**Kick-off: bench-top galvo laser marker for long work**

Job shops and small manufacturers want serial numbers, scales and logos on steel, clear glass and plastics, often on long pieces. They now unclamp and realign such work for every mark. We will build 300 machines a year, as a middle-priced product.

**Marking**
- Field at least 130 x 130 mm at one setting.
- Jobs up to 650 mm long in one clamping; neighbouring fields meet within 0.1 mm.
- Work up to 350 mm wide, marked on its middle, with its top anywhere from bench level to 350 mm up.
- Before firing, the operator sees where the mark will fall and whether the height is right.
- Height is set by hand with the power off, with at most 20 N, and stays when let go.

**Size and fit**
- At most 900 mm tall and 1.1 m of bench length over the full stroke, cables and control box aside. Mass at most 50 kg in all.
- Bolts to customers' benches with M6, at whatever spacing they have.
- Takes M85 x 1 scan lenses. Any drive motor is NEMA 23 (holes on a 47.14 mm square, 38.1 mm pilot), which our service vans carry.
- 230 V through a C14 inlet.

**Surroundings and safety**
- Dusty workshop, up to 30 °C, single-shift use, no water supply.
- It stands in the customer's guarded cell. IEC 60825-1 applies: key, remote interlock, emergency stop, and no laser restart by itself after a break. Setting up must be possible with the key out.
- Covers stand a careless hand: 20 N near moving parts, 200 N on the control box's sides.

**Means**
We have CNC mills and lathes, saws and assembly benches. Regular suppliers do sheet metal, castings, extrusions, mouldings, springs, grinding, plating and painting, and we buy optics, drives and electronics from specialists.

## Design

**One laser for steel, glass and plastic**

A 1064 nm fibre laser marks steel well but passes through clear glass. A CO2 laser marks glass but hardly touches bare steel. A 355 nm ultraviolet source marks all three, so I buy a sealed 5 W core. Its beam isn't practical to lead through a long fibre, so the source must travel with the scan head. That makes a head of about 12 kg, or 118 N.

**Moving the head, not the work**

A table under a fixed head must carry 650 mm of work through 500 mm, even with a 150 mm field. The work then sweeps 1150 mm, over the 1.1 m allowed. A lens that covers 650 mm at once needs a focal length near 850 mm (325 mm / 0.384 rad), which can't stand over 350 mm work inside a 900 mm height. So a motor slide carries a column, and the head steps along the work.

The slide is 830 mm long, with the motor in line. The saddle moves 624 mm between buffers and about 600 mm between limit sensors.

**Field, focus and reach**

The mirrors swing 11 degrees each way, so the beam turns 22 degrees (0.384 rad). A 160 mm lens gives 2 x 160 x 0.384 = 123 mm, too little. A 210 mm lens gives 161 mm and is rated for 150 x 150 mm. Its focus lies 245 mm under the barrel. With the head lowered the barrel is 211 mm over the bench, so the focus reaches bench level with 34 mm to spare.

Work 350 mm wide needs 175 mm from the lens axis to the slide. With the scan head directly on the source there would be 109 mm. A neck 113 mm long makes it 222 mm, and also houses the beam expander and the combiner, whose glass lays a red preview onto the marking beam. Two more red pointers on swivelling balls are set to cross in the focus, which shows the height. The scan body has a separate threaded ring for the M85 x 1 lens.

**The slide**

A belt is cheaper, but its stretch works against a 0.1 mm join. I use a 16 x 10 ball screw: at 200 steps a turn, one full step is 0.05 mm. A preloaded bearing pair takes the thrust at the motor end, and the far bearing floats.

Pushing 100 N takes 100 x 10 / (2π x 0.9) = 177 N mm. The motor gives about 950 N mm running, half its holding torque.

Two size 15 profile rails stand 74 mm apart with one carriage each. The head's weight acts about 60 mm ahead of the slide's middle: 7 N m, or some 95 N up and down on the carriages, which are rated at 11.4 kN. Along the slide it sits some 70 mm off their middle, another 8 N m that they take as a moment. Strength is no issue; stiffness is.

The base is an extrusion. Two T-slots underneath take M6 bench bolts at any spacing along the slide, and the far end plate is notched so that they slide in. Narrower slots under the rails hold sliding nuts, so the rails' hole pitch needn't match drilled threads. A cover keeps falling dust off, and the saddle reaches round its edges.

**The column and its crank**

The lens hangs 318 mm to one side of the column, which therefore twists when the slide starts or stops. An open channel is weak in twist, so the extrusion has a closed box behind the channel that holds screw and rails.

A rack with a clamp drops the head if the clamp is forgotten. A screw needs no clamp if its lead is small. Tr16 x 4 has a lead angle of 5.2 degrees, close to the 5.9 degrees of friction that oiled bronze may have. Tr16 x 2 has 2.4 degrees and holds. With friction of up to 8.9 degrees, the crank needs 118 x 7.5 x tan(2.4° + 8.9°) / 38 = 5 N. The price is 214 turns for the full 427 mm.

The nut's flange carries the carriage from below, so its screws only keep it in place. The upper stop ends the lift with the source's top 11 mm under the crank's grip.

**Cooling without water**

The core lies in thermal paste on the milled deck of a finned extrusion, which is also the source's chassis. Two 40 mm fans blow along 15 fins under the deck, and the air leaves downward through shell and shelf, away from the optics. I estimate 9.5 W/K, so 145 W puts the deck 15 K over the room.

**Power that fails to off**

The mains passes the emergency stop, a yellow button (control card) and a red one (mirrors, slide and laser) in series. A relay feeds only the core and the lamp in the green button. Its coil current passes the remote interlock and the key, and it holds itself only after green is pressed. Unless the relay's contact has welded, any break leaves the laser off, while the slide can still be jogged with the key out. The emergency stop is on the front panel, under the buttons; on the rear it would have to be reached over the top.

These units fill a separate cabinet: extruded floor and roof, screwed front and rear panels, and side panels standing in grooves. The sides' upright edges are folded, which stiffens them against being bowed out by a push.

The cabinet stands out past the motor end, 176 mm clear of the head's stroke, where an arm needs 120 (ISO 13854). Beside the slide it would be in the lowered head's path, and 150 mm nearer it would leave a gap of 26 mm, which can crush a hand.

**Processes at 300 a year**

- Base, column, covers, heat sink, cabinet floor and roof: extruded 6063, sawn, machined where needed and anodised. At this volume the dies pay for the slots and fins that milling would cut each time.
- Plates, saddle, carriage and scan body: milled 6061. Casting tools would cost more than the cutting they save, and the seats need milling anyway. Closed pockets have round corners.
- Shells and panels: 5052 sheet, laser cut; shells and sides are folded and painted.
- Lift nut in phosphor bronze, lift screw in C45, pointer holders in brass: turned.
- Bought: core, lens, galvos, expander, rails, ball screw, motor, supplies and switches.

**Order of assembly**

1. Slide the nuts into the base, then fit rails and sensors. Lower in saddle, ball screw and bearing block as one unit. Tighten the ball nut's screws near the fixed end and the end plate's with the saddle at the far end, which lines the screw up with the rails.
2. Fit motor plate, motor, cover and adapter plate.
3. Build the column on its foot plate, then bolt it to the adapter from above.
4. Add shelf, source, neck, combiner and scan head.
5. Build and wire the cabinet, test the earth, then set pointers and field.

**Check against the brief**

- Field: met, 150 x 150 mm.
- Job length: met, about 600 + 150 = 750 mm.
- Joins within 0.1 mm: to be tested.
- Work width: met, 222 mm from lens axis to slide, against 175.
- Work height: met, focus from 34 mm below the bench to 393 mm above.
- Preview and height pointers: fitted; their accuracy is to be tested.
- Crank: met, about 5 N, and it holds.
- Height: met, 806 mm to the top of the grip. Bench length: met, 951 mm from motor to the foot plate at full stroke.
- Mass: estimated 42 kg, to be weighed.
- M6 bench bolts: met, at any spacing along the slide. Across it the two slots are fixed 72 mm apart, so where the bench's rows don't fit, one slot takes a single row. That is enough: the head's weight falls inside the base, 20 N at the top tips the slide with 20 x 0.806 = 16 N m, and two bolts drawn to 1 kN, 29 mm from the base's edge, hold 2 x 1000 x 0.029 = 58 N m.
- M85 x 1, NEMA 23 and C14: met.
- 30 °C room: deck about 45 °C by estimate, to be tested.
- Dusty workshop: not met yet, see the weak spots. Single-shift use: not shown, as I still need life figures from the makers of core and fans.
- Emergency stop, jogging with the key out: met in the wiring. Key, remote interlock, no self-restart: missed, since all three hang on one relay contact, which can weld. Conformity with IEC 60825-1 is to be assessed.
- 20 N on covers: met on the slide, whose cover gives about 0.5 mm in the middle and, as it twists, 1.1 mm at an edge, of its 1.5 mm clearance, and on the column, whose cover gives about 1.7 mm at mid-height and 2.4 mm at an edge there. Its edges are 3.5 mm from the carriage; at 1.5 mm they would touch it.
- 200 N on the cabinet's sides: to be tested.
- Cost: not costed, so a middle price isn't shown; that takes quotes for bought parts, dies and outside work.

**Weak spots**

- The head is soft in yaw, by estimate 8000 N m/rad. One newton at the lens moves it 0.318² / 8000 m = 0.013 mm, and it rings near 21 Hz. The control card must therefore hold the slide still for one second, some 21 swings, before each field; this pause is still to be programmed. The test of the joins must show whether that is enough.
- One relay contact switches the core, with no second channel. If it welds, an open interlock no longer stops the laser: two force-guided relays must switch in series, and green must start only if both have dropped. Still to be worked out are a safety relay whose contacts stand the core's 150 / 24 = 6.3 A and its inrush, and a place for it, as the usual ones stand over 100 mm off their rail, among the cabinet's wires. The model below doesn't have it yet, and this holds up its release.
- The cabinet isn't bolted down. Only the instructions keep it at its distance, and pushed nearer to the slide it can crush a hand. Before release it needs brackets to the bench or a spacer bar to the slide, which the model lacks.
- The sides of slide and column are open to fine dust, and the fans of source and cabinet have no filters. Brush strips must close the sides, and filters must be added and the cooling worked out again with them, before the machine is released.

design.py (build123d, millimetres) builds the pieces and their assembly, and ends with product, the parts list, where each made piece names the folder of its shop programs. Its other words: bodies: what moves as one, the first standing still; joins: how the copies of a body hold; joints: a tree, each at 0 in the pose drawn; holds_by: the pair that keeps a setting, or hand, or load; stops: copies that meet at the end of a range; couples: gears, screws, belts and cables; cables: drawn only; order: each copy with the way it comes from, and how far; show: about six seconds of the product at work; stands: false if it is held, hung or bolted down; mounted: what a wall, door or bench holds; yearly: how many are made in a year; spec: the ratings, loads, sizes and flows of such a product. Part 1 of 4:

FILE: design.py
"""Split galvo laser marker: a source and scan head on a hand-cranked column, which rides on a motor slide; its cabinet stands past the motor end."""

import math
from functools import cache

from build123d import *


UP, DOWN, LEFT, RIGHT, FRONT, BACK = (0, 0, 1), (0, 0, -1), (-1, 0, 0), (1, 0, 0), (0, -1, 0), (0, 1, 0)
LOW, HIGH = (Align.CENTER, Align.CENTER, Align.MIN), (Align.CENTER, Align.CENTER, Align.MAX)
ON_BASE = (Align.CENTER, Align.MIN)
SIDES = (-1, 1)
PITCH = {3: 0.5, 4: 0.7, 5: 0.8, 6: 1}  # ISO metric coarse
CLEAR = {3: 3.4, 4: 4.5, 5: 5.5, 6: 6.6}
LEAD_GLAND, SMALL_GLAND, LARGE_GLAND, GLAND_PITCH = 12, 16, 25, 1.5  # cable gland threads, EN 60423
SINK = 2.24  # ISO 10642 head, in diameters


def grid(dx, dy, x=0, y=0):
    return [(x + i * dx / 2, y + j * dy / 2) for i in SIDES for j in SIDES]


# Slide
SLIDE_L, SLIDE_W, WALL_H, WALL_T, END_T, END_STEP = 830, 130, 50, 10, 8, 4.5
BASE_FLOOR, AXIS_Z = 10, 45
SIDE_GROOVES = [(34.5, 3, 2), (19, 1, 0.6)]  # height, width, depth
SLOT_Y, SLOT_MOUTH, SLOT_LIP, SLOT_W, SLOT_DEEP = 36, 8.2, 2.2, 16.5, 9  # slot 8 of the 30 series, for M6 hammer nuts and T-bolts to the bench
RAIL_X, RAIL_Y, RAIL_Z = 450, 37, 25
RAIL_L, RAIL_W, RAIL_H, RAIL_PITCH, RAIL_SINK = 700, 15, 15, 60, 5.3  # profile rail 15
BLOCK_L, BLOCK_W, BLOCK_H, BLOCK_PITCH = 61.4, 34, 28, 26
BED_IN, BED_OUT, SHOULDER_Z = 26, 46, 28  # the ridges that carry the rails
BED_SLOT = (6.2, 3, 11.4, 9.2)  # slot 6 under each rail, whose nuts slide to suit the rail's holes: mouth, lip, width, depth
SLOT_NUT_L, SLOT_NUT_END, SLOT_NUT_W, SLOT_NUT_T, SLOT_NUT_BEVEL, SLOT_NUT_NECK, SLOT_NUT_RIB, SLOT_NUT_BALL = 17, 6, 10.6, 5, 1.8, 5.9, 0.9, 3
COVER_W, COVER_T, COVER_TOP, COVER_EDGE, COVER_LIP, COVER_FLAT = 100, 2.5, 81, 79, 62.5, 60
MOTOR_S, MOTOR_L, MOTOR_PITCH, MOTOR_PILOT, MOTOR_FLANGE = 56.4, 76, 47.14, 38.1, 5  # NEMA 23
MOTOR_SHAFT, MOTOR_SHAFT_L, MOTOR_PILOT_BORE, SHAFT_FLAT = 8, 21, 38.2, 0.5
COUPLING_X, COUPLING_D, COUPLING_L, COUPLING_SCREW = 9, 25, 28, 6
BALL_D, BALL_LEAD, BALL_END, BALL_END_L, LOCK_L, LOCK_NUT_H = 16, 10, 10, 15, 10, 7.6  # ball screw 16 x 10
RUN_OUT_D, RUN_OUT_L = 10.6, 1.5  # the lock nut's thread runs out under the outer bearing, so that the nut can clamp the pair
NUT_D, NUT_L, NUT_FLANGE, NUT_FLAT, NUT_T, NUT_PCD = 28, 57, 48, 40, 10, 38
BIG_BEARING, SMALL_BEARING = (12, 28, 8), (10, 22, 6)  # 7001 and 6900: bore, outside, width
SHAFT_GRIP, BEARING_GRIP = 0.01, 0.02  # interference of a pressed ring: on its shaft (k5), and in aluminium (N7)
KEEPER_GAP, END_PLAY = 0.3, 1  # the keeper bears on the rings alone; room for growth
FIXED_X, FIXED_L, FIXED_W, FIXED_TOP, KEEPER_S, KEEPER_T, KEEPER_BORE = 48, 22, 50, 72, 40, 5, 24
BUFFER_D, BUFFER_L, BUFFER_Z = 15, 8, 63
SENSOR_L, SENSOR_W, SENSOR_H, SENSOR_XS = 28, 18, 9, (80, 710)  # they lie across; the ball nut's steel flange passes 2 over them, before the buffers
SADDLE_X, SADDLE_L, SADDLE_T, EAR_T, EAR_TOP = 424, 102, 8, 10, 84
KEEL_W, KEEL_LOW, KEEL_TOP = 38, 25, 69
PLATE_X, PLATE_L, PLATE_W, ADAPTER_T, FOOT_T, PLATE_INSET = 453, 166, 192, 12, 8, 12
SADDLE_Z = RAIL_Z + BLOCK_H
SHOULDER_X = FIXED_X + 2 * BIG_BEARING[2]
FLOAT_X = SLIDE_L - END_T - END_PLAY
END_HOLES = [(s * (SLIDE_W - WALL_T) / 2, z) for s in SIDES for z in (10, WALL_H - WALL_T / 2)]
RAIL_HOLES, LIFT_RAIL_HOLES = [[(k - (n - 1) / 2) * RAIL_PITCH for k in range(n)] for n in (12, 9)]
RAIL_SCREWS = [(RAIL_X + x, s * RAIL_Y) for x in RAIL_HOLES for s in SIDES]
BLOCK_HOLES = [p for s in SIDES for p in grid(BLOCK_PITCH, BLOCK_PITCH, y=s * RAIL_Y)]
NUT_HOLES = grid(NUT_PCD / math.sqrt(2), NUT_PCD / math.sqrt(2))
KEEPER_HOLES = grid(28, 28)
FIXED_HOLES = [(FIXED_L / 2, s * 17) for s in SIDES]
SENSOR_HOLES = [(0, s * 9) for s in SIDES]
EAR_HOLES = [(x, s * (SLIDE_W - EAR_T) / 2) for x in (-30, 0, 30) for s in SIDES]
PLATE_HOLES = grid(PLATE_L - 2 * PLATE_INSET, PLATE_W - 2 * PLATE_INSET)
LEAD_HOLE = (50, 22)  # the gland of the sensors' cable
TRAVEL = (FIXED_X + FIXED_L + BUFFER_L + NUT_T + SADDLE_L / 2 - SADDLE_X, SLIDE_L - END_T - BUFFER_L - SADDLE_L / 2 - SADDLE_X)

# Column, measured from the lift screw's axis on top of the foot plate
COLUMN_X, COLUMN_Y, COLUMN_Z = 464, (PLATE_W - SLIDE_W) / 2, EAR_TOP + ADAPTER_T + FOOT_T
COLUMN_H, COLUMN_W, COLUMN_WALL, COLUMN_FRONT, COLUMN_BACK, CAP_T = 595, 134, 4, -17, 42, 8
FACE_X, FACE_T, FACE_RETURN, FACE_R, FACE_LINES, FACE_SCREWS = -36, 2.5, 8.5, 6, (21.5, 57), 20
CLEAT_L, CLEAT_T, CLEAT_H = 70, 7, 8
WEB_X, WEB_T, SEAT_THROAT = 25, 6, 17  # the web shuts the column's back into a box, which is stiff in twist
LIFT_RAIL_L, LIFT_RAIL_Z, LIFT_BLOCK_Z = 520, 265, 45  # two profile rails 15 on the web
STOP_Z, STOP_HEAD = 513, 8.5  # the upper stop keeps the source under the hand at the crank
LIFT_D, LIFT_PITCH, LIFT_ROOT, LIFT_RELIEF, LIFT_PLAY = 16, 2, 13.5, 8, 0.5  # Tr16 x 2 of ISO 2904, whose lead angle of 2.4 degrees locks it
LIFT_FOOT, LIFT_JOURNAL = SMALL_BEARING[0] + SHAFT_GRIP, SMALL_BEARING[0] - 0.03  # the lower bearing is pressed on; the upper one and the handwheel slide on
LIFT_NUT_D, LIFT_NUT_L, LIFT_FLANGE_D, LIFT_FLANGE_T = 26, 24, 48, 8
CARRIAGE_Z, CARRIAGE_H, CARRIAGE_W, CARRIAGE_D, WING_T = 325, 78, 108, 48, 5.5
CHEEK_IN, CHEEK_T, CHEEK_FRONT = 70, 5, -38
GUSSET_T, GUSSET_H, GUSSET_BACK, GUSSET_L, GUSSET_TOE, GUSSET_HEEL = 10, 69, -26, 72, 14, 20
SCALE_X, SCALE_Z, SCALE_W, SCALE_T, SCALE_MM, SCALE_END = 6, 45, 14, 1, 540, 4
TICK_FROM, TICK_W, TICK_DEEP = 1, 0.2, 0.3
WHEEL_D, RIM_LOW, WHEEL_H, HUB_D, HUB_H, CONE_D, DISH_D, DISH_DEEP, HAND_R = 104, 22, 47, 42, 11, 68, 56, 8, 3
POCKET_R, POCKET_W, POCKET_DEEP, POCKET_ARC = 41.5, 9, 8, 62  # under the wheel's rim
CRANK_R, CRANK_ANGLE, SET_Z, FLAT_DEEP, FLAT_L = 38, 226, 6, 1, 8
GRIP_L, GRIP_D, GRIP_NECK, GRIP_PIN, GRIP_PIN_L = 50, 22, 16, 8, 40
GRIP_BORE, GRIP_WELL, GRIP_SEAT = GRIP_PIN + 0.3, 14, GRIP_PIN_L - 0.5
WHEEL_Z = COLUMN_H + CAP_T + 2
LIFT_TOP = WHEEL_Z + WHEEL_H - DISH_DEEP
COLUMN_PORTS = [(x, s * (COLUMN_W / 2 - 7)) for x in (COLUMN_FRONT + 6, COLUMN_BACK - 7) for s in SIDES]
LIFT_SEAT = SADDLE_T + BLOCK_H - CARRIAGE_D / 2
LIFT_RAIL_THREADS = [(s * RAIL_Y, LIFT_RAIL_Z + z) for z in LIFT_RAIL_HOLES for s in SIDES]
LIFT_BLOCK_HOLES = [(y, LIFT_BLOCK_Z + z) for z, y in BLOCK_HOLES]
STOP_HOLE = (0, STOP_Z + STOP_HEAD / 2)
CLEAT_HOLES = [(FACE_X + FACE_T + CLEAT_T / 2, s * 30) for s in SIDES]
LIFT_NUT_HOLES = [(s * 18.5, 0) for s in SIDES]
CHEEK_HOLES = [(GUSSET_BACK - 5.5, CARRIAGE_H - z) for z in (10, 35, 60)]
GUSSET_TOPS = [GUSSET_BACK - GUSSET_L + x for x in (12, 39)]
GUSSET_Y = CHEEK_IN + CHEEK_T + GUSSET_T / 2
LIFT = (LIFT_FLANGE_T - CARRIAGE_Z, STOP_Z - CARRIAGE_Z - CARRIAGE_H)

# Shelf and laser source, measured from the middle of the source's underside
SOURCE_X, SOURCE_Y = 347, 29
SHELF_W, SHELF_L, SHELF_T, SHELF_Y, SOLE_T = 138, 331, 10, -4.5, 4
SOURCE_W, SOURCE_L, SOURCE_H, SEAM_Z, SEAM_GAP, SHELL_T, SOURCE_END_T = 122, 300, 114, 51, 0.4, 2, 8
SINK_WALL, SINK_H, DECK_Z, DECK_T, FIN_T, FIN_H, FIN_PITCH, FINS = 8, 66, 46, 8, 2, 34, 6.4, 15
PLENUM_L, PLENUM_W, PLENUM_R = 20, 98, 8.5  # the fans' air spreads here to all the fins, and stays under the deck
DUCT_Y, DUCT_L, DUCT_W, DUCT_R = -110, 44, 88, 8  # it leaves at the fins' far end, down through shell, sole and shelf
CORE_W, CORE_L, CORE_H, CORE_Y, CORE_FLANGE = 74, 230, 56, -22, 6
BEAM_X, BEAM_Z = -22, 79
DOWEL_D, DOWEL_L, DOWEL_OUT, DOWEL_GRIP = 4, 12, 5, 0.02  # two dowels set the core on the deck
SMALL_FAN, SMALL_FAN_HOLE, SMALL_FANS = (40, 32, 28, 3), 36, [(s * 22, 24) for s in SIDES]  # side, hole pitch, depth and screw
LEAD_OUT, FAN_LEAD_OUT = (-17, 86), (22, 62)
CORE_LEAD, HEAD_LEAD, TIE_AT, TIE_WAY = 11, 8, (329, 266, 591), (0, 0.75, -0.66)  # the two cables are tied together where they enter the conduit
TIE = (CORE_LEAD + HEAD_LEAD, CORE_LEAD)
SINK_W, SINK_L = SOURCE_W - 2 * SHELL_T, SOURCE_L - 2 * SOURCE_END_T
LEG_X = (SINK_W - SINK_WALL) / 2 - 0.6  # the sink's legs stand clear of the shell's bends
SOURCE_Z = COLUMN_Z + CARRIAGE_Z + CARRIAGE_H + SHELF_T + SOLE_T
SHELL_SCREW_YS, SHELL_SCREW_OFF = [s * (SOURCE_L / 2 - 13) for s in SIDES], 7.5
DECK_HOLES = [(x, DECK_Z - DECK_T / 2) for x in (-49, 0, 49)]
CORE_X = (FINS - 2) * FIN_PITCH / 2  # the core's screws and dowels lie between two fins
CORE_HOLES = grid(2 * CORE_X, 200, y=CORE_Y + 25)
DOWELS = [(-CORE_X, CORE_Y + y) for y in (-100, 105)]
SOURCE_HOLES = grid(2 * LEG_X, 260)
TAB_HOLE = (0, -SOURCE_L / 2 - 8)
SHELF_HOLES = [(COLUMN_X + x - SOURCE_X, COLUMN_Y + s * GUSSET_Y - SOURCE_Y) for x in GUSSET_TOPS for s in SIDES]

# Neck, measured along the beam from the source's front
NECK_L, NECK_D, NECK_BORE, NECK_FILLET = 113, 44, 30, 3
SPIGOT_SEAT, SPIGOT_D, SPIGOT_L = 34, 33.95, 3  # the neck is centred in the source and in the scan head
FLANGE_W, INLET_H, INLET_T, INLET_R, OUTLET_H, OUTLET_T, OUTLET_R = 68, 58, 20, 12, 52, 10, 3
INLET_HOLES, OUTLET_HOLES = grid(52, 33), grid(52, 26)
EXPANDER_D, EXPANDER_L, EXPANDER_THREAD, EXPANDER_PITCH, APERTURE = 28, 80, 22, 0.75, 12  # M22 x 0.75, in the core's own port
DOME_AT, DOME_D, DOME_H, DOME_RIM = 86, 28, 11, 4
STEM_SEAT, STEM_D, STEM_L, STEM_SCREW = 22, 21.97, 31, (0, -19)
GLASS_D, GLASS_T, PREVIEW_Z = 20, 1, -14  # the glass passes the marking beam and lays the red one onto it
LAMP_D, LAMP_L, LAMP_SEAT, WIRE_HOLE = 6, 10, 6.1, 2.2  # the red diodes

# Scan head, measured from the lens's axis on its underside
SCAN_W, SCAN_FRONT, SCAN_BACK, SCAN_R, BODY_H, LID_H, LID_EDGE, LID_SEAM = 104, -77, 53, 7, 61, 44, 1, 0.4
SCAN_WALL, SCAN_REAR_WALL, SCAN_FLOOR, LID_TOP, ROOM_R, WINDOW_D = 4, 12, 13, 6, 20, 40
MIRROR_GAP, MIRROR_Z, MIRROR_W, MIRROR_T, SWING = 17, 26, 17, 1.5, 11
GALVO_SEAT, GALVO_D, GALVO_L, X_REACH, Y_REACH = 20, 19.98, 44, 13, 18  # reach: from the motor's face to the beam
MOUNT_X, MOUNT_Y, MOUNT_LEG, MOUNT_TOP, MOUNT_ARM = (-31, 27), (-38, 20), 14, 54, 12
ARM_X, CROWN_Z, SLIT_W, X_CLAMP, Y_CLAMP = -3, 39, 3, 14.5, 22  # each galvo sits in a slit clamp, whose screw is reached with the lid off
RING_SEAT, RING_D, RING_H, LENS_THREAD = 98, 97.9, 8, 85  # M85 x 1
LENS_D, LENS_H, LENS_CONE, LENS_STEP = 95, 46, 12, 35
WORK_DISTANCE = 245  # lens to focus: the lowered head reaches the bench
POINTER_D, POINTER_L, POINTER_XY = 9, 19.5, (27, -60)  # the length is from the middle of the ball
SWIVEL_D, SWIVEL_FLAT, SWIVEL_SEAT, SWIVEL_LIP, SWIVEL_ROOM, SWIVEL = 18, 8, 15.5, 4.5, 21, 5  # each pointer swivels on a ball by so many degrees
CLAMP_D, CLAMP_END, CLAMP_T, CLAMP_PITCH = 22, 9, 4, 28  # two screws from below draw a clamp onto the ball
DSUB_X, DSUB_Z, DSUB_PITCH = -10, 19, 47
DSUB_NOSE, DSUB_SHELL, DSUB_CUT = (38.4, 7.9), (41.3, 10.7), (42, 11.5)  # D-sub 25 of IEC 60807-3, mounted from outside
POST_H, PLUG_SEAT = 5, 19  # the plug is screwed to two posts
DRIVER, DRIVER_Y, DRIVER_Z, DRIVER_PITCH = (16, 70, 40), -16, 39, 56
RING_HOLES = grid(73.6, 55.2)
DSUB_HOLES = [(s * DSUB_PITCH / 2, 0) for s in SIDES]
MOUNT_HOLES = [(x, MOUNT_Y[0] + MOUNT_LEG / 2) for x in (-20, 14.5)]
LID_HOLES = grid(SCAN_W - 2 * SCAN_R, SCAN_BACK - SCAN_FRONT - 2 * SCAN_R, y=(SCAN_BACK + SCAN_FRONT) / 2)
SWIVEL_RISE = math.sqrt(SWIVEL_D**2 - SWIVEL_SEAT**2) / 2  # from a seat's edge to the middle of the ball
SWIVELS = [(s * POINTER_XY[0], POINTER_XY[1]) for s in SIDES]
CLAMP_HOLES = [(x + s * CLAMP_PITCH / 2, y) for x, y in SWIVELS for s in SIDES]
FOCUS = Vector(0, 0, -LENS_H - WORK_DISTANCE)

# Cabinet, measured from the middle of its underside
CABINET_X, CABINET_Y = -286, 363  # leaves room for an arm past the head's stroke
CABINET_W, CABINET_L, CABINET_H, CABINET_R = 206, 468, 400, 10
PANEL_T, SIDE_T, PAN_T, PAN_LEG, PORT_INSET, GROOVE = 4, 1.5, 3, 16, 8.5, 4
SIDE_X, SHEET_PLAY = CABINET_W / 2 - 3, 0.8  # the middle of a side panel's groove; the room of a sheet in its frame
SIDE_GROOVE, SIDE_FOLD = 6, 20
TRAY_X, TRAY_T, PAD_H = 72, 2, 7
FOOT_D, FOOT_H, FOOT_SEAT = 25, 8, 2.5
BUTTON_PITCH, BUTTON_Z, BUTTON_HOLE, BEZEL_D, BEZEL_H, BUTTON_D, BUTTON_L, STROKE = 55, 357, 22.3, 29.5, 11, 22.5, 40, 4
VENT_X, VENT_Z, VENT_PITCH, VENT_W, VENT_WEB, VENT_ROWS = 21, 265, 9.6, 3.2, 3, 25
VENT_DIAMOND = [(1, 16), (1, 36), (2, 28), (3, 21.5), (2, 28), (1, 36)]  # slots in a row and their length
HANDLE_Y, HANDLE_W, HANDLE_REACH, HANDLE_Z, HANDLE_WIRE, SLEEVE_L = 183, 118, 68, 7.5, 7, 88
BIG_FAN, BIG_FAN_AT = (120, 105, 25, 4), (-10, 290)
INLET_AT, INLET_CUT, INLET_PITCH = (-54, 70), (27.5, 47.5), 40  # IEC 60320 C14
KEY_AT, CONDUIT_AT, MOTOR_LEAD_AT, LIMIT_LEAD_AT, USB_AT = (-60, 160), (-5, 50), (45, 50), (45, 90), (45, 160)
STOP_AT, INTERLOCK_AT, PEDAL_AT, EARTH_XS = (-55, 305), (-10, 195), (45, 195), (-60, -25, 10)
MUSHROOM_D, MUSHROOM_H, MUSHROOM_TOP, STOP_STROKE, IO_THREAD, IO_H = 40, 19, 39, 5, 12, 12
STUD_X, STUD_Y, STUD_Z, STUD_L, STUD_FLANGE, LUG_T, LUG_L, WASHER_T = -55, 150, 115, 12, 1, 1.6, 14, 0.5  # earth studs inside the panels
RIB_W, RIB_H = 9, 14  # the middle rib of floor and roof takes an earth screw, so that the tempered extrusion isn't welded
BOW_OUT, BOW_UP = 22, 16  # the bow in which an earth wire turns back down
# Units on the tray: length, width, height, thread, holes, terminals, how deep a screw may enter, place
UNITS = {"Laser supply": (215, 115, 30, 4, grid(150, 50), 9, 4, (-70, 85)),
         "Galvo supply": (129, 97, 30, 3, grid(78, 66), 7, 2, (-110, 215)),
         "Card supply": (78, 51, 28, 3, [(-27.5, 0), (27.5, 0)], 5, 2, (-110, 305)),
         "Stepper driver": (76, 118, 34, 4, [(0, -45), (0, 45)], 9, 4.5, (130, 120)),
         "Laser relay": (68, 62, 36, 3, [(-24, 0), (24, 0)], 6, 4.5, (20, 185))}
SMALL_WASHER_T, LARGE_WASHER_T = 0.5, 0.8  # ISO 7089 M3 and M4; they keep the supplies' screws short of live parts
CARD_L, CARD_W, CARD_T, CARD_HOLE, CARD_AT, STANDOFF = 110, 80, 1.6, 3.2, (90, 270), 8
CARD_PORTS = {"supply": (-36, -33), "driver": (-18, -33), "laser": (1, -33), "limits": (19, -33), "pedal": (34, -33), "head": (-18, 30), "usb": (53, 5)}
CARD_HOLES = grid(CARD_L - 10, CARD_W - 10)
PAN_L = CABINET_L - 2 * PANEL_T
SIDE_L, SIDE_H, FOLD_H = PAN_L - SHEET_PLAY, CABINET_H - 2 * (PAN_LEG - SIDE_GROOVE) - SHEET_PLAY, CABINET_H - 2 * PAN_LEG - 3 * SHEET_PLAY
TONGUE_L = SIDE_L - 8 * SIDE_T
PORT_XS = (PORT_INSET - CABINET_W / 2, 0, CABINET_W / 2 - PORT_INSET)
PANEL_HOLES = [(x, z) for x in PORT_XS for z in (PORT_INSET, CABINET_H - PORT_INSET)]
BUTTONS = [(k * BUTTON_PITCH, BUTTON_Z) for k in (-1, 0, 1)]
FOOT_X, LEAF_X = 83, 35
FEET = grid(2 * FOOT_X, CABINET_L - 44)
LEAF_HOLES = [(s * LEAF_X, 14) for s in SIDES]
VENTS = [(VENT_X + (k - (n - 1) / 2) * (length + VENT_WEB), VENT_Z - row * VENT_PITCH, length)
         for row in range(VENT_ROWS) for n, length in [VENT_DIAMOND[row % len(VENT_DIAMOND)]] for k in range(n)]

def facing(way, level, points):
    """Places on a face that looks along way; the points give the two other coordinates, in the order x, y, z."""
    k = [abs(w) for w in way].index(1)
    return [Plane((*p[:k], level, *p[k:]), (0, 1, 0) if k == 0 else (1, 0, 0), way).location for p in points]


def bore(places, d, depth):
    with Locations(*places):
        Cylinder(d / 2, depth, align=HIGH, mode=Mode.SUBTRACT)


def tapped(places, d, depth):
    """Blind threads, drilled three pitches deeper."""
    bore(places, d, depth)
    bore(places, d - PITCH[d], depth + 3 * PITCH[d])


def countersunk(places, d, depth):
    bore(places, CLEAR[d], depth)
    with Locations(*places):
        Cone(0, SINK * d / 2, SINK * d / 2, align=HIGH, mode=Mode.SUBTRACT)


def counterbored(places, d, depth):
    """For socket cap screws, whose heads end 0.5 under the face."""
    bore(places, CLEAR[d], depth)
    bore(places, 2 * d, d + 0.5)


def block(xs, ys, zs, mode=Mode.ADD):
    with Locations((sum(xs) / 2, sum(ys) / 2, sum(zs) / 2)):
        Box(abs(xs[1] - xs[0]), abs(ys[1] - ys[0]), abs(zs[1] - zs[0]), mode=mode)

def about(width, middle=0):
    return middle - width / 2, middle + width / 2


def mirrored(*half):
    """An outline from its right half."""
    Polygon(*half, *[(-x, y) for x, y in reversed(half)], align=None)


def corners(sketch, *points):
    """The sketch's corners at these points and at their mirror images."""
    return [v for v in sketch.vertices() if any(math.dist((abs(v.X), v.Y), p) < 0.01 for p in points)]


def folded(width, leg, t):
    """The section of a sheet whose two legs are folded up."""
    with BuildSketch() as section:
        RectangleRounded(width, 2 * leg, 2 * t, align=ON_BASE)
        with Locations((0, leg)):
            RectangleRounded(width - 2 * t, 2 * (leg - t), t, mode=Mode.SUBTRACT)
        Rectangle(width, leg, align=ON_BASE, mode=Mode.INTERSECT)
    return section.sketch


def turned(*profile):
    """Revolves an outline of (radius, z) about z."""
    with BuildPart() as piece:
        with BuildSketch(Plane.XZ):
            Polygon(*profile, align=None)
        revolve(axis=Axis.Z)
    return piece.part


def tube(outside, inside, low, high):
    return turned((inside / 2, low), (outside / 2, low), (outside / 2, high), (inside / 2, high))


# ---------------------------------------------------------------- Slide

def base_section(stock=0):
    """The extrusion, with stock on the seats that are milled."""
    edge, seat = SLIDE_W / 2, RAIL_Y - RAIL_W / 2
    with BuildSketch() as section:
        mirrored((edge, 0), (edge, WALL_H), (edge - WALL_T, WALL_H), (edge - WALL_T, BASE_FLOOR), (BED_OUT, BASE_FLOOR), (BED_OUT, RAIL_Z + stock),
                 (seat + stock, RAIL_Z + stock), (seat + stock, SHOULDER_Z), (BED_IN, SHOULDER_Z), (BED_IN, BASE_FLOOR + stock))
        fillet(corners(section, (edge, 0), (edge, WALL_H)), 1)
        for z, width, depth in SIDE_GROOVES:
            with Locations((-edge, z), (edge, z)):
                Rectangle(2 * depth, width, mode=Mode.SUBTRACT)
        with BuildSketch(mode=Mode.SUBTRACT), Locations((-SLOT_Y, 0), (SLOT_Y, 0)):
            mouth, wide = SLOT_MOUTH / 2, SLOT_W / 2
            mirrored((mouth, 0), (mouth, SLOT_LIP), (wide, SLOT_LIP), (wide, SLOT_DEEP - wide + mouth), (mouth, SLOT_DEEP))
        with BuildSketch(mode=Mode.SUBTRACT), Locations((-RAIL_Y, RAIL_Z), (RAIL_Y, RAIL_Z)):
            mouth, lip, width, depth = BED_SLOT
            mirrored((width / 2 - SLOT_NUT_BEVEL, -depth), (width / 2, SLOT_NUT_BEVEL - depth), (width / 2, -lip), (mouth / 2, -lip), (mouth / 2, stock))
    return section.sketch


def make_slide_base():
    with BuildPart() as base:
        with BuildSketch(Plane.YZ.offset(END_T)):
            add(base_section())
        extrude(amount=SLIDE_L - 2 * END_T)
        bore(facing(UP, BASE_FLOOR, [(at + x, y) for at in SENSOR_XS for x, y in SENSOR_HOLES]), 3, BASE_FLOOR)
        countersunk(facing(DOWN, 0, [(FIXED_X + x, y) for x, y in FIXED_HOLES]), 5, BASE_FLOOR)
        tapped(facing(LEFT, END_T, END_HOLES) + facing(RIGHT, SLIDE_L - END_T, END_HOLES), 4, 10)
    return base.part


def slide_end():
    """What both end plates share; the outer face lies at x = 0."""
    edge, neck, top = SLIDE_W / 2, COVER_W / 2 - COVER_T - 0.5, COVER_TOP - COVER_T
    eave = COVER_EDGE - COVER_T - 0.2
    with BuildPart() as plate:
        with BuildSketch(Plane.YZ) as outline:
            mirrored((edge, 0), (edge, WALL_H), (neck, WALL_H), (neck, eave), (COVER_FLAT / 2 - 1, top))
            fillet(corners(outline, (neck, WALL_H)), 6.5)
            fillet(corners(outline, (neck, eave), (edge, 0), (edge, WALL_H)), 2)
        extrude(amount=END_T)
        counterbored(facing(LEFT, 0, END_HOLES), 4, END_T)
        with BuildSketch(Plane.YZ):
            with Locations((-edge, WALL_H), (edge, WALL_H)):
                RectangleRounded(WALL_T + 2 * END_STEP, WALL_T + 2 * END_STEP, END_STEP)
        extrude(amount=END_STEP, mode=Mode.SUBTRACT)
        tapped(facing(UP, top, [(END_T / 2, 0)]), 4, 7)
    return plate.part


def make_motor_plate():
    with BuildPart() as plate:
        add(slide_end())
        bore(facing(LEFT, 0, [(0, AXIS_Z)]), MOTOR_PILOT_BORE, END_T)
        bore(facing(LEFT, 0, grid(MOTOR_PITCH, MOTOR_PITCH, y=AXIS_Z)), 5, END_T)
        bore(facing(LEFT, 0, [LEAD_HOLE]), LEAD_GLAND, END_T)
    return plate.part


def make_end_plate():
    with BuildPart() as plate:
        add(slide_end())
        bore(facing(RIGHT, END_T, [(0, AXIS_Z)]), SMALL_BEARING[1], SMALL_BEARING[2])
        bore(facing(RIGHT, END_T, [(0, BUFFER_Z)]), 4, END_T)
        with BuildSketch(Plane.YZ), Locations((-SLOT_Y, 0), (SLOT_Y, 0)):
            RectangleRounded(SLOT_W + 1, 2 * SLOT_DEEP + 1, 2)
        extrude(amount=END_T, mode=Mode.SUBTRACT)
    return plate.part


def make_bearing_block():
    with BuildPart() as piece:
        block((KEEPER_GAP, FIXED_L), about(FIXED_W), (BASE_FLOOR, FIXED_TOP))
        chamfer(piece.edges().filter_by(Axis.X).group_by(Axis.Z)[-1], 3)
        bore(facing(LEFT, 0, [(0, AXIS_Z)]), BIG_BEARING[1], 2 * BIG_BEARING[2])
        bore(facing(LEFT, 0, [(0, AXIS_Z)]), 22, FIXED_L)
        tapped(facing(LEFT, 0, [(y, AXIS_Z + z) for y, z in KEEPER_HOLES]), 4, 8.5)
        tapped(facing(RIGHT, FIXED_L, [(0, BUFFER_Z)]), 4, 7.5)
        tapped(facing(DOWN, BASE_FLOOR, FIXED_HOLES), 5, 11.5)
    return piece.part


def make_bearing_keeper():
    with BuildPart() as keeper:
        with BuildSketch():
            RectangleRounded(KEEPER_S, KEEPER_S, 5)
            Circle(KEEPER_BORE / 2, mode=Mode.SUBTRACT)
        extrude(amount=KEEPER_T)
        bore(facing(UP, KEEPER_T, KEEPER_HOLES), CLEAR[4], KEEPER_T)
    return keeper.part


def make_saddle():
    edge, deck, keel = SLIDE_W / 2, SADDLE_Z + SADDLE_T, KEEL_W / 2
    with BuildPart() as saddle:
        with BuildSketch(Plane.YZ):
            mirrored((keel, KEEL_LOW), (keel, SADDLE_Z), (edge, SADDLE_Z), (edge, EAR_TOP), (edge - EAR_T, EAR_TOP), (edge - EAR_T, deck), (keel, deck), (keel, KEEL_TOP))
        extrude(amount=SADDLE_L / 2, both=True)
        bore(facing(LEFT, -SADDLE_L / 2, [(0, AXIS_Z)]), NUT_D + 0.5, NUT_L - NUT_T + 1)
        bore(facing(LEFT, -SADDLE_L / 2, [(0, AXIS_Z)]), BALL_D + 4, SADDLE_L)
        tapped(facing(LEFT, -SADDLE_L / 2, [(y, AXIS_Z + z) for y, z in NUT_HOLES]), 5, 11.5)
        counterbored(facing(UP, deck, BLOCK_HOLES), 4, SADDLE_T)
        tapped(facing(UP, EAR_TOP, EAR_HOLES), 4, 10)
        tapped(facing(FRONT, -edge, [(-4, deck + 1), (6, deck + 1)]), 3, 5)  # for an outside switch flag
    return saddle.part


def slide_cover_section():
    with BuildSketch() as section:
        mirrored((COVER_W / 2, COVER_LIP), (COVER_W / 2, COVER_EDGE), (COVER_FLAT / 2, COVER_TOP))
        fillet(corners(section, (COVER_W / 2, COVER_EDGE)), 2)
        with BuildSketch(mode=Mode.SUBTRACT):
            mirrored((COVER_W / 2 - COVER_T, 0), (COVER_W / 2 - COVER_T, COVER_EDGE - COVER_T), (COVER_FLAT / 2, COVER_TOP - COVER_T))
    return section.sketch


def make_slide_cover():
    with BuildPart() as cover:
        with BuildSketch(Plane.YZ):
            add(slide_cover_section())
        extrude(amount=SLIDE_L)
        bore(facing(UP, COVER_TOP, [(END_T / 2, 0), (SLIDE_L - END_T / 2, 0)]), CLEAR[4], COVER_T)
    return cover.part


def make_adapter_plate():
    with BuildPart() as plate:
        with BuildSketch():
            RectangleRounded(PLATE_L, PLATE_W, 1)
        extrude(amount=ADAPTER_T)
        bore(facing(UP, ADAPTER_T, PLATE_HOLES), 6, ADAPTER_T)
        counterbored(facing(UP, ADAPTER_T, [(x + SADDLE_X - PLATE_X, y - COLUMN_Y) for x, y in EAR_HOLES]), 4, ADAPTER_T)
    return plate.part


# ---------------------------------------------------------------- Column

def make_foot_plate():
    shift = PLATE_X - COLUMN_X
    with BuildPart() as plate:
        block(about(PLATE_L, shift), about(PLATE_W), (-FOOT_T, 0))
        chamfer(plate.edges().filter_by(Axis.Z), 3)
        countersunk(facing(UP, 0, [(x + shift, y) for x, y in PLATE_HOLES]), 6, FOOT_T)
        countersunk(facing(DOWN, -FOOT_T, COLUMN_PORTS), 5, FOOT_T)
        countersunk(facing(DOWN, -FOOT_T, CLEAT_HOLES), 3, FOOT_T)
        bore(facing(UP, 0, [(0, 0)]), SMALL_BEARING[1], SMALL_BEARING[2])
        bore(facing(UP, 0, [(0, 0)]), SEAT_THROAT, FOOT_T)
    return plate.part


def column_section(stock=0):
    """The extrusion, with stock on the rails' seats and shoulders."""
    depth, wall, back = COLUMN_BACK - COLUMN_FRONT, COLUMN_W / 2 - COLUMN_WALL, COLUMN_BACK - COLUMN_WALL
    seat, edge, shoulder, floor = LIFT_SEAT - stock, RAIL_Y - RAIL_W / 2 + stock, LIFT_SEAT + RAIL_Z - SHOULDER_Z, LIFT_SEAT + 1
    with BuildSketch() as section:
        with Locations((COLUMN_FRONT + depth / 2, 0)):
            Rectangle(depth, COLUMN_W)
        fillet(section.vertices().group_by(Axis.X)[-1], 4)
        fillet(section.vertices().group_by(Axis.X)[0], 1.5)
        with BuildSketch(mode=Mode.SUBTRACT), Locations(Rot(0, 0, -90)):  # the open channel and the box behind it
            mirrored((wall, COLUMN_FRONT), (wall, floor), (BED_OUT, floor), (BED_OUT, seat), (edge, seat), (edge, shoulder), (BED_IN, shoulder), (BED_IN, WEB_X))
            mirrored((wall, back), (wall, floor + WEB_T), (BED_IN + COLUMN_WALL, floor + WEB_T), (BED_IN + COLUMN_WALL, WEB_X + WEB_T))
        with Locations(*COLUMN_PORTS):  # bosses for the end screws
            Circle(5)
        for x, width in ((15, 1), (36, 2)):
            with Locations((x, -COLUMN_W / 2), (x, COLUMN_W / 2)):
                Rectangle(width, width, mode=Mode.SUBTRACT)
    return section.sketch


def make_column():
    with BuildPart() as column:
        extrude(column_section(), COLUMN_H)
        tapped(facing(DOWN, 0, COLUMN_PORTS) + facing(UP, COLUMN_H, COLUMN_PORTS), 5, 13.5)
        bore(facing(LEFT, LIFT_SEAT, LIFT_RAIL_THREADS), 4, WEB_T + 1)
        bore(facing(LEFT, WEB_X, [STOP_HOLE]), 5, WEB_T)
    return column.part


def face_cover_section():
    with BuildSketch() as section:
        with Locations((FACE_X + FACE_RETURN, 0)):
            RectangleRounded(2 * FACE_RETURN, COLUMN_W, FACE_R)
            RectangleRounded(2 * (FACE_RETURN - FACE_T), COLUMN_W - 2 * FACE_T, FACE_R - FACE_T, mode=Mode.SUBTRACT)
            Rectangle(FACE_RETURN, COLUMN_W, align=(Align.MIN, Align.CENTER), mode=Mode.SUBTRACT)
        with Locations(*[(FACE_X, s * y) for y in FACE_LINES for s in SIDES]):
            Rectangle(1, 1.5, mode=Mode.SUBTRACT)
    return section.sketch


FACE_HOLES = [(s * FACE_SCREWS, z) for z in (CLEAT_H / 2, COLUMN_H + CAP_T / 2) for s in SIDES]


def make_face_cover():
    with BuildPart() as cover:
        extrude(face_cover_section(), COLUMN_H + CAP_T)
        bore(facing(LEFT, FACE_X, FACE_HOLES), CLEAR[3], FACE_T)
    return cover.part


def make_cover_cleat():
    with BuildPart() as cleat:
        Box(CLEAT_T, CLEAT_L, CLEAT_H, align=LOW)
        bore(facing(UP, CLEAT_H, [(0, y) for _, y in CLEAT_HOLES]), 3, CLEAT_H)
        bore(facing(LEFT, -CLEAT_T / 2, FACE_HOLES[:2]), 3, CLEAT_T)
    return cleat.part


def make_column_cap():
    with BuildPart() as cap:
        block((FACE_X + FACE_T, COLUMN_BACK), about(COLUMN_W), (0, CAP_T))
        fillet(cap.edges().filter_by(Axis.Z).group_by(Axis.X)[-1], 4)
        chamfer(cap.edges().filter_by(Axis.Z).group_by(Axis.X)[0], FACE_RETURN + 0.5)
        countersunk(facing(UP, CAP_T, COLUMN_PORTS), 5, CAP_T)
        bore(facing(DOWN, 0, [(0, 0)]), SMALL_BEARING[1] - BEARING_GRIP, SMALL_BEARING[2])
        bore(facing(DOWN, 0, [(0, 0)]), SEAT_THROAT, CAP_T)
        tapped(facing(LEFT, FACE_X + FACE_T, [(s * FACE_SCREWS, CAP_T / 2) for s in SIDES]), 3, 6.5)
    return cap.part


def make_scale():
    """Millimetre ticks, longer at each five and ten."""
    with BuildPart() as scale_strip:
        block(about(SCALE_W), (-SCALE_END, SCALE_MM + SCALE_END), (0, SCALE_T))
        with BuildSketch(Plane.XY.offset(SCALE_T)):
            add([Pos(length / 2 + TICK_FROM - SCALE_W / 2, y) * Face.make_rect(length, TICK_W) for y, length in scale_ticks()])
        extrude(amount=-TICK_DEEP, mode=Mode.SUBTRACT)
    return scale_strip.part


def scale_ticks():
    return [(y, 9 if y % 10 == 0 else 5 if y % 5 == 0 else 3) for y in range(SCALE_MM + 1)]


def make_lift_carriage():
    front = -CARRIAGE_D / 2
    with BuildPart() as carriage:
        block(about(CARRIAGE_D), about(KEEL_W), (0, CARRIAGE_H))
        block((front, front + SADDLE_T), about(CARRIAGE_W), (0, CARRIAGE_H))
        block((CHEEK_FRONT, front + WING_T), about(2 * (CHEEK_IN + CHEEK_T)), (0, CARRIAGE_H))  # wings and cheeks reach round the face cover
        block((CHEEK_FRONT, front), about(2 * CHEEK_IN), (0, CARRIAGE_H), Mode.SUBTRACT)
        counterbored(facing(LEFT, front, LIFT_BLOCK_HOLES), 4, SADDLE_T)
        bore(facing(DOWN, 0, [(0, 0)]), LIFT_D + 4, CARRIAGE_H)
        bore(facing(DOWN, 0, [(0, 0)]), LIFT_NUT_D + 0.5, LIFT_NUT_L + 1)
        tapped(facing(DOWN, 0, LIFT_NUT_HOLES), 4, 10)
        bore(facing(FRONT, -CHEEK_IN - CHEEK_T, CHEEK_HOLES), CLEAR[4], 2 * (CHEEK_IN + CHEEK_T))
    return carriage.part


def make_lift_nut():
    with BuildPart() as nut:
        Cylinder(LIFT_NUT_D / 2, LIFT_NUT_L, align=LOW)
        Cylinder(LIFT_FLANGE_D / 2, LIFT_FLANGE_T, align=HIGH)
        chamfer(nut.edges().sort_by(Axis.Z)[-1], 1)
        Hole(LIFT_D / 2)
        counterbored(facing(DOWN, -LIFT_FLANGE_T, LIFT_NUT_HOLES), 4, LIFT_FLANGE_T)
    return nut.part


def lift_screw_profile():
    foot, journal, root, crest, end = LIFT_FOOT / 2, LIFT_JOURNAL / 2, LIFT_ROOT / 2, LIFT_D / 2, COLUMN_H - LIFT_PLAY
    flank, low = crest - root, -SMALL_BEARING[2]
    return [(foot - 0.5, low), (foot, low + 0.5), (foot, 0), (root, 0), (root, LIFT_RELIEF), (crest, LIFT_RELIEF + flank), (crest, end - LIFT_RELIEF - flank),
            (root, end - LIFT_RELIEF), (root, end), (journal, end), (journal, LIFT_TOP - 0.5), (journal - 0.5, LIFT_TOP)]


def make_lift_screw():
    """Its trapezoidal thread and the nut's are drawn plain."""
    with BuildPart() as screw:
        add(turned((0, -SMALL_BEARING[2]), *lift_screw_profile(), (0, LIFT_TOP)))
        block((SMALL_BEARING[0] / 2 - FLAT_DEEP, LIFT_D), about(LIFT_D), about(FLAT_L, WHEEL_Z + SET_Z), Mode.SUBTRACT)  # flat for the set screw
    return screw.part


def wheel_section():
    rim = WHEEL_D / 2
    with BuildSketch() as half:
        Polygon((0, 0), (HUB_D / 2, 0), (HUB_D / 2, HUB_H), (CONE_D / 2, RIM_LOW), (rim, RIM_LOW), (rim, WHEEL_H), (0, WHEEL_H), align=None)
        fillet(corners(half, (rim, WHEEL_H)), HAND_R)
        fillet(corners(half, (rim, RIM_LOW)), HAND_R / 2)
    return half.sketch


def make_handwheel():
    with BuildPart() as wheel:
        with BuildSketch(Plane.XZ):
            add(wheel_section())
        revolve(axis=Axis.Z)
        bore(facing(UP, WHEEL_H, [(0, 0)]), DISH_D, DISH_DEEP)
        Hole(SMALL_BEARING[0] / 2)
        with BuildSketch(Plane.XY.offset(RIM_LOW)):
            for k in range(4):
                SlotArc(Edge.make_circle(POCKET_R, start_angle=90 * k + 45 - POCKET_ARC / 2, end_angle=90 * k + 45 + POCKET_ARC / 2), POCKET_W)
        extrude(amount=POCKET_DEEP, mode=Mode.SUBTRACT)
        tapped(facing(UP, WHEEL_H, [(-CRANK_R, 0)]), 6, 12)
        bore(facing(RIGHT, HUB_D / 2, [(0, SET_Z)]), 5, HUB_D / 2)
    return wheel.part


def grip_section():
    belly = (GRIP_D / 2 - 0.5, GRIP_L / 2)
    with BuildSketch() as half:
        Polygon((0, 0), (GRIP_NECK / 2, 0), belly, (GRIP_D / 2, GRIP_L), (0, GRIP_L), align=None)
        fillet(corners(half, belly), 100)
        fillet(corners(half, (GRIP_D / 2, GRIP_L)), HAND_R)
    return half.sketch


def make_crank_grip():
    with BuildPart() as grip:
        with BuildSketch(Plane.XZ):
            add(grip_section())
        revolve(axis=Axis.Z)
        Hole(GRIP_BORE / 2)
        bore(facing(UP, GRIP_L, [(0, 0)]), GRIP_WELL, GRIP_L - GRIP_SEAT)
    return grip.part


def gusset_outline(stock=0):
    toe, low, top = GUSSET_BACK - GUSSET_L, CARRIAGE_H - GUSSET_H, CARRIAGE_H + stock
    with BuildSketch() as outline:
        Polygon((GUSSET_BACK, low), (GUSSET_BACK, top), (toe, top), (toe, CARRIAGE_H - GUSSET_TOE), (GUSSET_BACK - GUSSET_HEEL, low), align=None)
    return outline.sketch


def make_gusset(side):
    """side -1 is the front one; each is tapped blind from its inner face."""
    with BuildPart() as gusset:
        with BuildSketch(Plane.XZ):
            add(gusset_outline())
        extrude(amount=GUSSET_T / 2, both=True)
        tapped(facing((0, -side, 0), -side * GUSSET_T / 2, CHEEK_HOLES), 4, 6)
        tapped(facing(UP, CARRIAGE_H, [(x, 0) for x in GUSSET_TOPS]), 5, 11.5)
    return gusset.part

def duct():
    with BuildSketch() as window, Locations((0, DUCT_Y)):
        RectangleRounded(DUCT_W, DUCT_L, DUCT_R)
    return window.sketch

def make_shelf():
    with BuildPart() as shelf:
        block(about(SHELF_W), about(SHELF_L, SHELF_Y), (-SHELF_T, 0))
        chamfer(shelf.edges().filter_by(Axis.Z), 4)
        countersunk(facing(UP, 0, SHELF_HOLES), 5, SHELF_T)
        countersunk(facing(DOWN, -SHELF_T, SOURCE_HOLES), 4, SHELF_T)
        bore(facing(UP, 0, [TAB_HOLE]), 4, SHELF_T)
        extrude(duct(), -SHELF_T, mode=Mode.SUBTRACT)
    return shelf.part


# ---------------------------------------------------------------- Laser source

def make_source_sole():
    with BuildPart() as sole:
        with BuildSketch():
            RectangleRounded(SINK_W + 2, SOURCE_L - 26, 5)
            with Locations((TAB_HOLE[0], TAB_HOLE[1] + 13)):
                SlotCenterToCenter(26, 16, rotation=90)
            RectangleRounded(DUCT_W, DUCT_L - 2 * DUCT_Y, DUCT_R, mode=Mode.SUBTRACT)
        extrude(amount=SOLE_T)
        bore(facing(UP, SOLE_T, SOURCE_HOLES + [TAB_HOLE]), CLEAR[4], SOLE_T)
    return sole.part


def shell(leg):
    """A channel of sheet, open upward, with its screw holes under the seam."""
    with BuildPart() as channel:
        with BuildSketch(Plane.XZ):
            add(folded(SOURCE_W, leg - SEAM_GAP / 2, SHELL_T))
        extrude(amount=SOURCE_L / 2, both=True)
        bore(facing(LEFT, -SOURCE_W / 2, [(y, leg - SHELL_SCREW_OFF) for y in SHELL_SCREW_YS]), CLEAR[3], SOURCE_W)
    return channel.part


def make_upper_shell():
    return shell(SOURCE_H - SEAM_Z)


def make_lower_shell():
    with BuildPart() as lower:
        add(shell(SEAM_Z))
        bore(facing(DOWN, 0, SOURCE_HOLES), CLEAR[4], SHELL_T)
        extrude(duct(), SHELL_T, mode=Mode.SUBTRACT)
    return lower.part


def sink_section(stock=0):
    """The extrusion, with stock on the deck."""
    with BuildSketch() as section:
        with Locations(*[(s * LEG_X, SHELL_T) for s in SIDES]):
            Rectangle(SINK_WALL, DECK_Z - SHELL_T, align=ON_BASE)
        chamfer(corners(section, (LEG_X + SINK_WALL / 2, SHELL_T)), 1)
        with Locations((0, DECK_Z - DECK_T)):
            Rectangle(SINK_W, DECK_T + stock, align=ON_BASE)
        with Locations(*[(s * (SINK_W - SINK_WALL) / 2, DECK_Z) for s in SIDES]):
            Rectangle(SINK_WALL, SINK_H - DECK_Z, align=ON_BASE)
        with Locations((0, DECK_Z - DECK_T - FIN_H)), GridLocations(FIN_PITCH, 0, FINS, 1):
            RectangleRounded(FIN_T, FIN_H + 2, 0.9, align=ON_BASE)
    return section.sketch


def plenum():
    with BuildSketch() as room:
        with Locations((0, SINK_L / 2)):
            RectangleRounded(PLENUM_W, 2 * PLENUM_L, PLENUM_R)
    return room.sketch


def make_heat_sink():  # the source's chassis; the core lies in thermal paste on its bare, milled deck
    with BuildPart() as sink:
        with BuildSketch(Plane.XZ):
            add(sink_section())
        extrude(amount=SINK_L / 2, both=True)
        extrude(plenum(), DECK_Z - DECK_T, mode=Mode.SUBTRACT)
        bore(facing(LEFT, -SINK_W / 2, [(y, SEAM_Z + SHELL_SCREW_OFF) for y in SHELL_SCREW_YS]), 3, SINK_W)
        for s in SIDES:
            tapped(facing((s, 0, 0), s * SINK_W / 2, [(y, SEAM_Z - SHELL_SCREW_OFF) for y in SHELL_SCREW_YS]), 3, 5)
        tapped(facing(FRONT, -SINK_L / 2, DECK_HOLES) + facing(BACK, SINK_L / 2, DECK_HOLES[::2]), 3, 9)
        tapped(facing(DOWN, SHELL_T, SOURCE_HOLES), 4, 10.5)
        bore(facing(UP, DECK_Z, CORE_HOLES), 4, DECK_T)
        bore(facing(UP, DECK_Z, DOWELS), DOWEL_D - DOWEL_GRIP, DECK_T)
    return sink.part


def source_end():
    """The outer face lies at y = 0 and looks to the front."""
    with BuildPart() as plate:
        with BuildSketch(Plane.XZ):
            with Locations((0, SOURCE_H / 2)):
                RectangleRounded(SINK_W - 0.6, SOURCE_H - 2 * SHELL_T - 0.6, 3)
        extrude(amount=-SOURCE_END_T)
    return plate.part


def make_source_front():
    with BuildPart() as plate:
        add(source_end())
        countersunk(facing(FRONT, 0, DECK_HOLES), 3, SOURCE_END_T)
        bore(facing(FRONT, 0, [(BEAM_X, BEAM_Z)]), SPIGOT_SEAT, SOURCE_END_T)
        bore(facing(FRONT, 0, [(BEAM_X + x, BEAM_Z + z) for x, z in INLET_HOLES]), 4, SOURCE_END_T)
    return plate.part


def make_source_rear():
    _, pitch, _, screw = SMALL_FAN
    with BuildPart() as plate:
        add(source_end())
        countersunk(facing(FRONT, 0, DECK_HOLES[::2]), 3, SOURCE_END_T)
        bore(facing(FRONT, 0, SMALL_FANS), SMALL_FAN_HOLE, SOURCE_END_T)
        bore(facing(FRONT, 0, [p for at in SMALL_FANS for p in grid(pitch, pitch, *at)]), screw, SOURCE_END_T)
        for (x, z), d in ((LEAD_OUT, LARGE_GLAND), (FAN_LEAD_OUT, LEAD_GLAND)):
            bore(facing(FRONT, 0, [(-x, z)]), d, SOURCE_END_T)
    return plate.part


def make_neck():
    with BuildPart() as neck:
        with BuildSketch():
            RectangleRounded(FLANGE_W, INLET_H, INLET_R)
        extrude(amount=INLET_T)
        with BuildSketch(Plane.XY.offset(NECK_L)):
            RectangleRounded(FLANGE_W, OUTLET_H, OUTLET_R)
        extrude(amount=-OUTLET_T)
        Cylinder(NECK_D / 2, NECK_L, align=LOW)
        fillet(neck.edges().filter_by(GeomType.CIRCLE).filter_by(lambda e: abs(e.radius - NECK_D / 2) < 0.01), NECK_FILLET)
        add(tube(SPIGOT_D, NECK_BORE, -SPIGOT_L, NECK_L + SPIGOT_L))
        Hole(NECK_BORE / 2)
        bore(facing(DOWN, 0, INLET_HOLES), CLEAR[4], INLET_T)
        bore(facing(UP, NECK_L, OUTLET_HOLES), CLEAR[4], OUTLET_T)
        bore(facing(FRONT, -NECK_D / 2, [(0, DOME_AT)]), STEM_SEAT, NECK_D / 2)
        bore(facing(UP, NECK_L, [STEM_SCREW]), 3, NECK_L - DOME_AT)
    return neck.part


def combiner_section():
    rim = (DOME_D / 2, DOME_RIM)
    with BuildSketch() as half:
        with BuildLine():
            Polyline((0, DOME_H), (0, -STEM_L), (STEM_D / 2, -STEM_L), (STEM_D / 2, 0), (DOME_D / 2, 0), rim)
            TangentArc((0, DOME_H), rim, tangent=(1, 0))
        make_face()
    return half.sketch


SLANT = Plane((0, 0, -NECK_D / 2), RIGHT, (0, -1, -1))


def combiner_block():
    with BuildPart() as holder:
        with BuildSketch(Plane.XZ):
            add(combiner_section())
        revolve(axis=Axis.Z)
        bore(facing(BACK, STEM_D / 2, [(0, -NECK_D / 2)]), APERTURE, STEM_D)
        bore(facing(DOWN, -STEM_L, [(0, 0)]), LAMP_SEAT, STEM_L + DOME_RIM)
        bore(facing(RIGHT, DOME_D / 2, [(0, DOME_RIM / 2)]), WIRE_HOLE, DOME_D / 2)
    return holder.part


def make_combiner_holder():
    """The preview lamp shines up its stem onto the glass, and from there along +y to the mirrors."""
    return split(combiner_block(), SLANT, Keep.BOTTOM)


# ---------------------------------------------------------------- Scan head

def scan_box(height, room):
    """A block of the head's outline, hollow between the two heights of room."""
    length = SCAN_BACK - SCAN_FRONT
    with BuildPart() as box:
        with BuildSketch():
            with Locations((0, SCAN_FRONT)):
                RectangleRounded(SCAN_W, length, SCAN_R, align=ON_BASE)
        extrude(amount=height)
        with BuildSketch(Plane.XY.offset(room[0])):
            with Locations((0, SCAN_FRONT + SCAN_WALL)):
                RectangleRounded(SCAN_W - 2 * SCAN_WALL, length - SCAN_WALL - SCAN_REAR_WALL, ROOM_R, align=ON_BASE)
        extrude(amount=room[1] - room[0], mode=Mode.SUBTRACT)
    return box.part


def make_scan_body():
    with BuildPart() as body:
        add(scan_box(BODY_H, (SCAN_FLOOR, BODY_H)))
        bore(facing(DOWN, 0, [(0, 0)]), RING_SEAT, RING_H)
        bore(facing(DOWN, 0, [(0, 0)]), WINDOW_D, SCAN_FLOOR)
        bore(facing(DOWN, 0, RING_HOLES), CLEAR[3], SCAN_FLOOR)
        bore(facing(DOWN, 0, MOUNT_HOLES), CLEAR[4], SCAN_FLOOR)
        bore(facing(UP, SCAN_FLOOR, SWIVELS), SWIVEL_ROOM, SCAN_FLOOR - SWIVEL_LIP)
        bore(facing(UP, SCAN_FLOOR, SWIVELS), SWIVEL_SEAT, SCAN_FLOOR)
        counterbored(facing(DOWN, 0, CLAMP_HOLES), 3, SCAN_FLOOR)
        bore(facing(BACK, SCAN_BACK, [(-MIRROR_GAP, MIRROR_Z)]), SPIGOT_SEAT, SPIGOT_L + 0.5)
        bore(facing(BACK, SCAN_BACK, [(-MIRROR_GAP, MIRROR_Z)]), APERTURE, SCAN_REAR_WALL)
        tapped(facing(BACK, SCAN_BACK, [(x - MIRROR_GAP, z + MIRROR_Z) for x, z in OUTLET_HOLES]), 4, 7.5)
        countersunk(facing(RIGHT, SCAN_W / 2, [(DRIVER_Y + s * DRIVER_PITCH / 2, DRIVER_Z) for s in SIDES]), 3, SCAN_WALL + 1)
        tapped(facing(UP, BODY_H, LID_HOLES), 4, 12)
    return body.part


def make_scan_lid():
    with BuildPart() as lid:
        add(scan_box(LID_H, (0, LID_H - LID_TOP)))
        chamfer(lid.edges().group_by(Axis.Z)[-1], LID_EDGE)
        chamfer(lid.faces().sort_by(Axis.Z)[0].outer_wire().edges(), LID_SEAM)
        counterbored(facing(UP, LID_H, LID_HOLES), 4, LID_H)
        with BuildSketch(Plane.XZ.offset(-SCAN_BACK)):
            with Locations((DSUB_X, DSUB_Z)):
                RectangleRounded(*DSUB_CUT, 3.2)
        extrude(amount=SCAN_REAR_WALL + 2, mode=Mode.SUBTRACT)
        tapped(facing(BACK, SCAN_BACK, [(DSUB_X + x, DSUB_Z) for x, _ in DSUB_HOLES]), 3, 6)
    return lid.part


def make_lens_ring():
    with BuildPart() as ring:
        add(tube(RING_D, LENS_THREAD, 0, RING_H))
        bore(facing(UP, RING_H, RING_HOLES), 3, RING_H)
    return ring.part
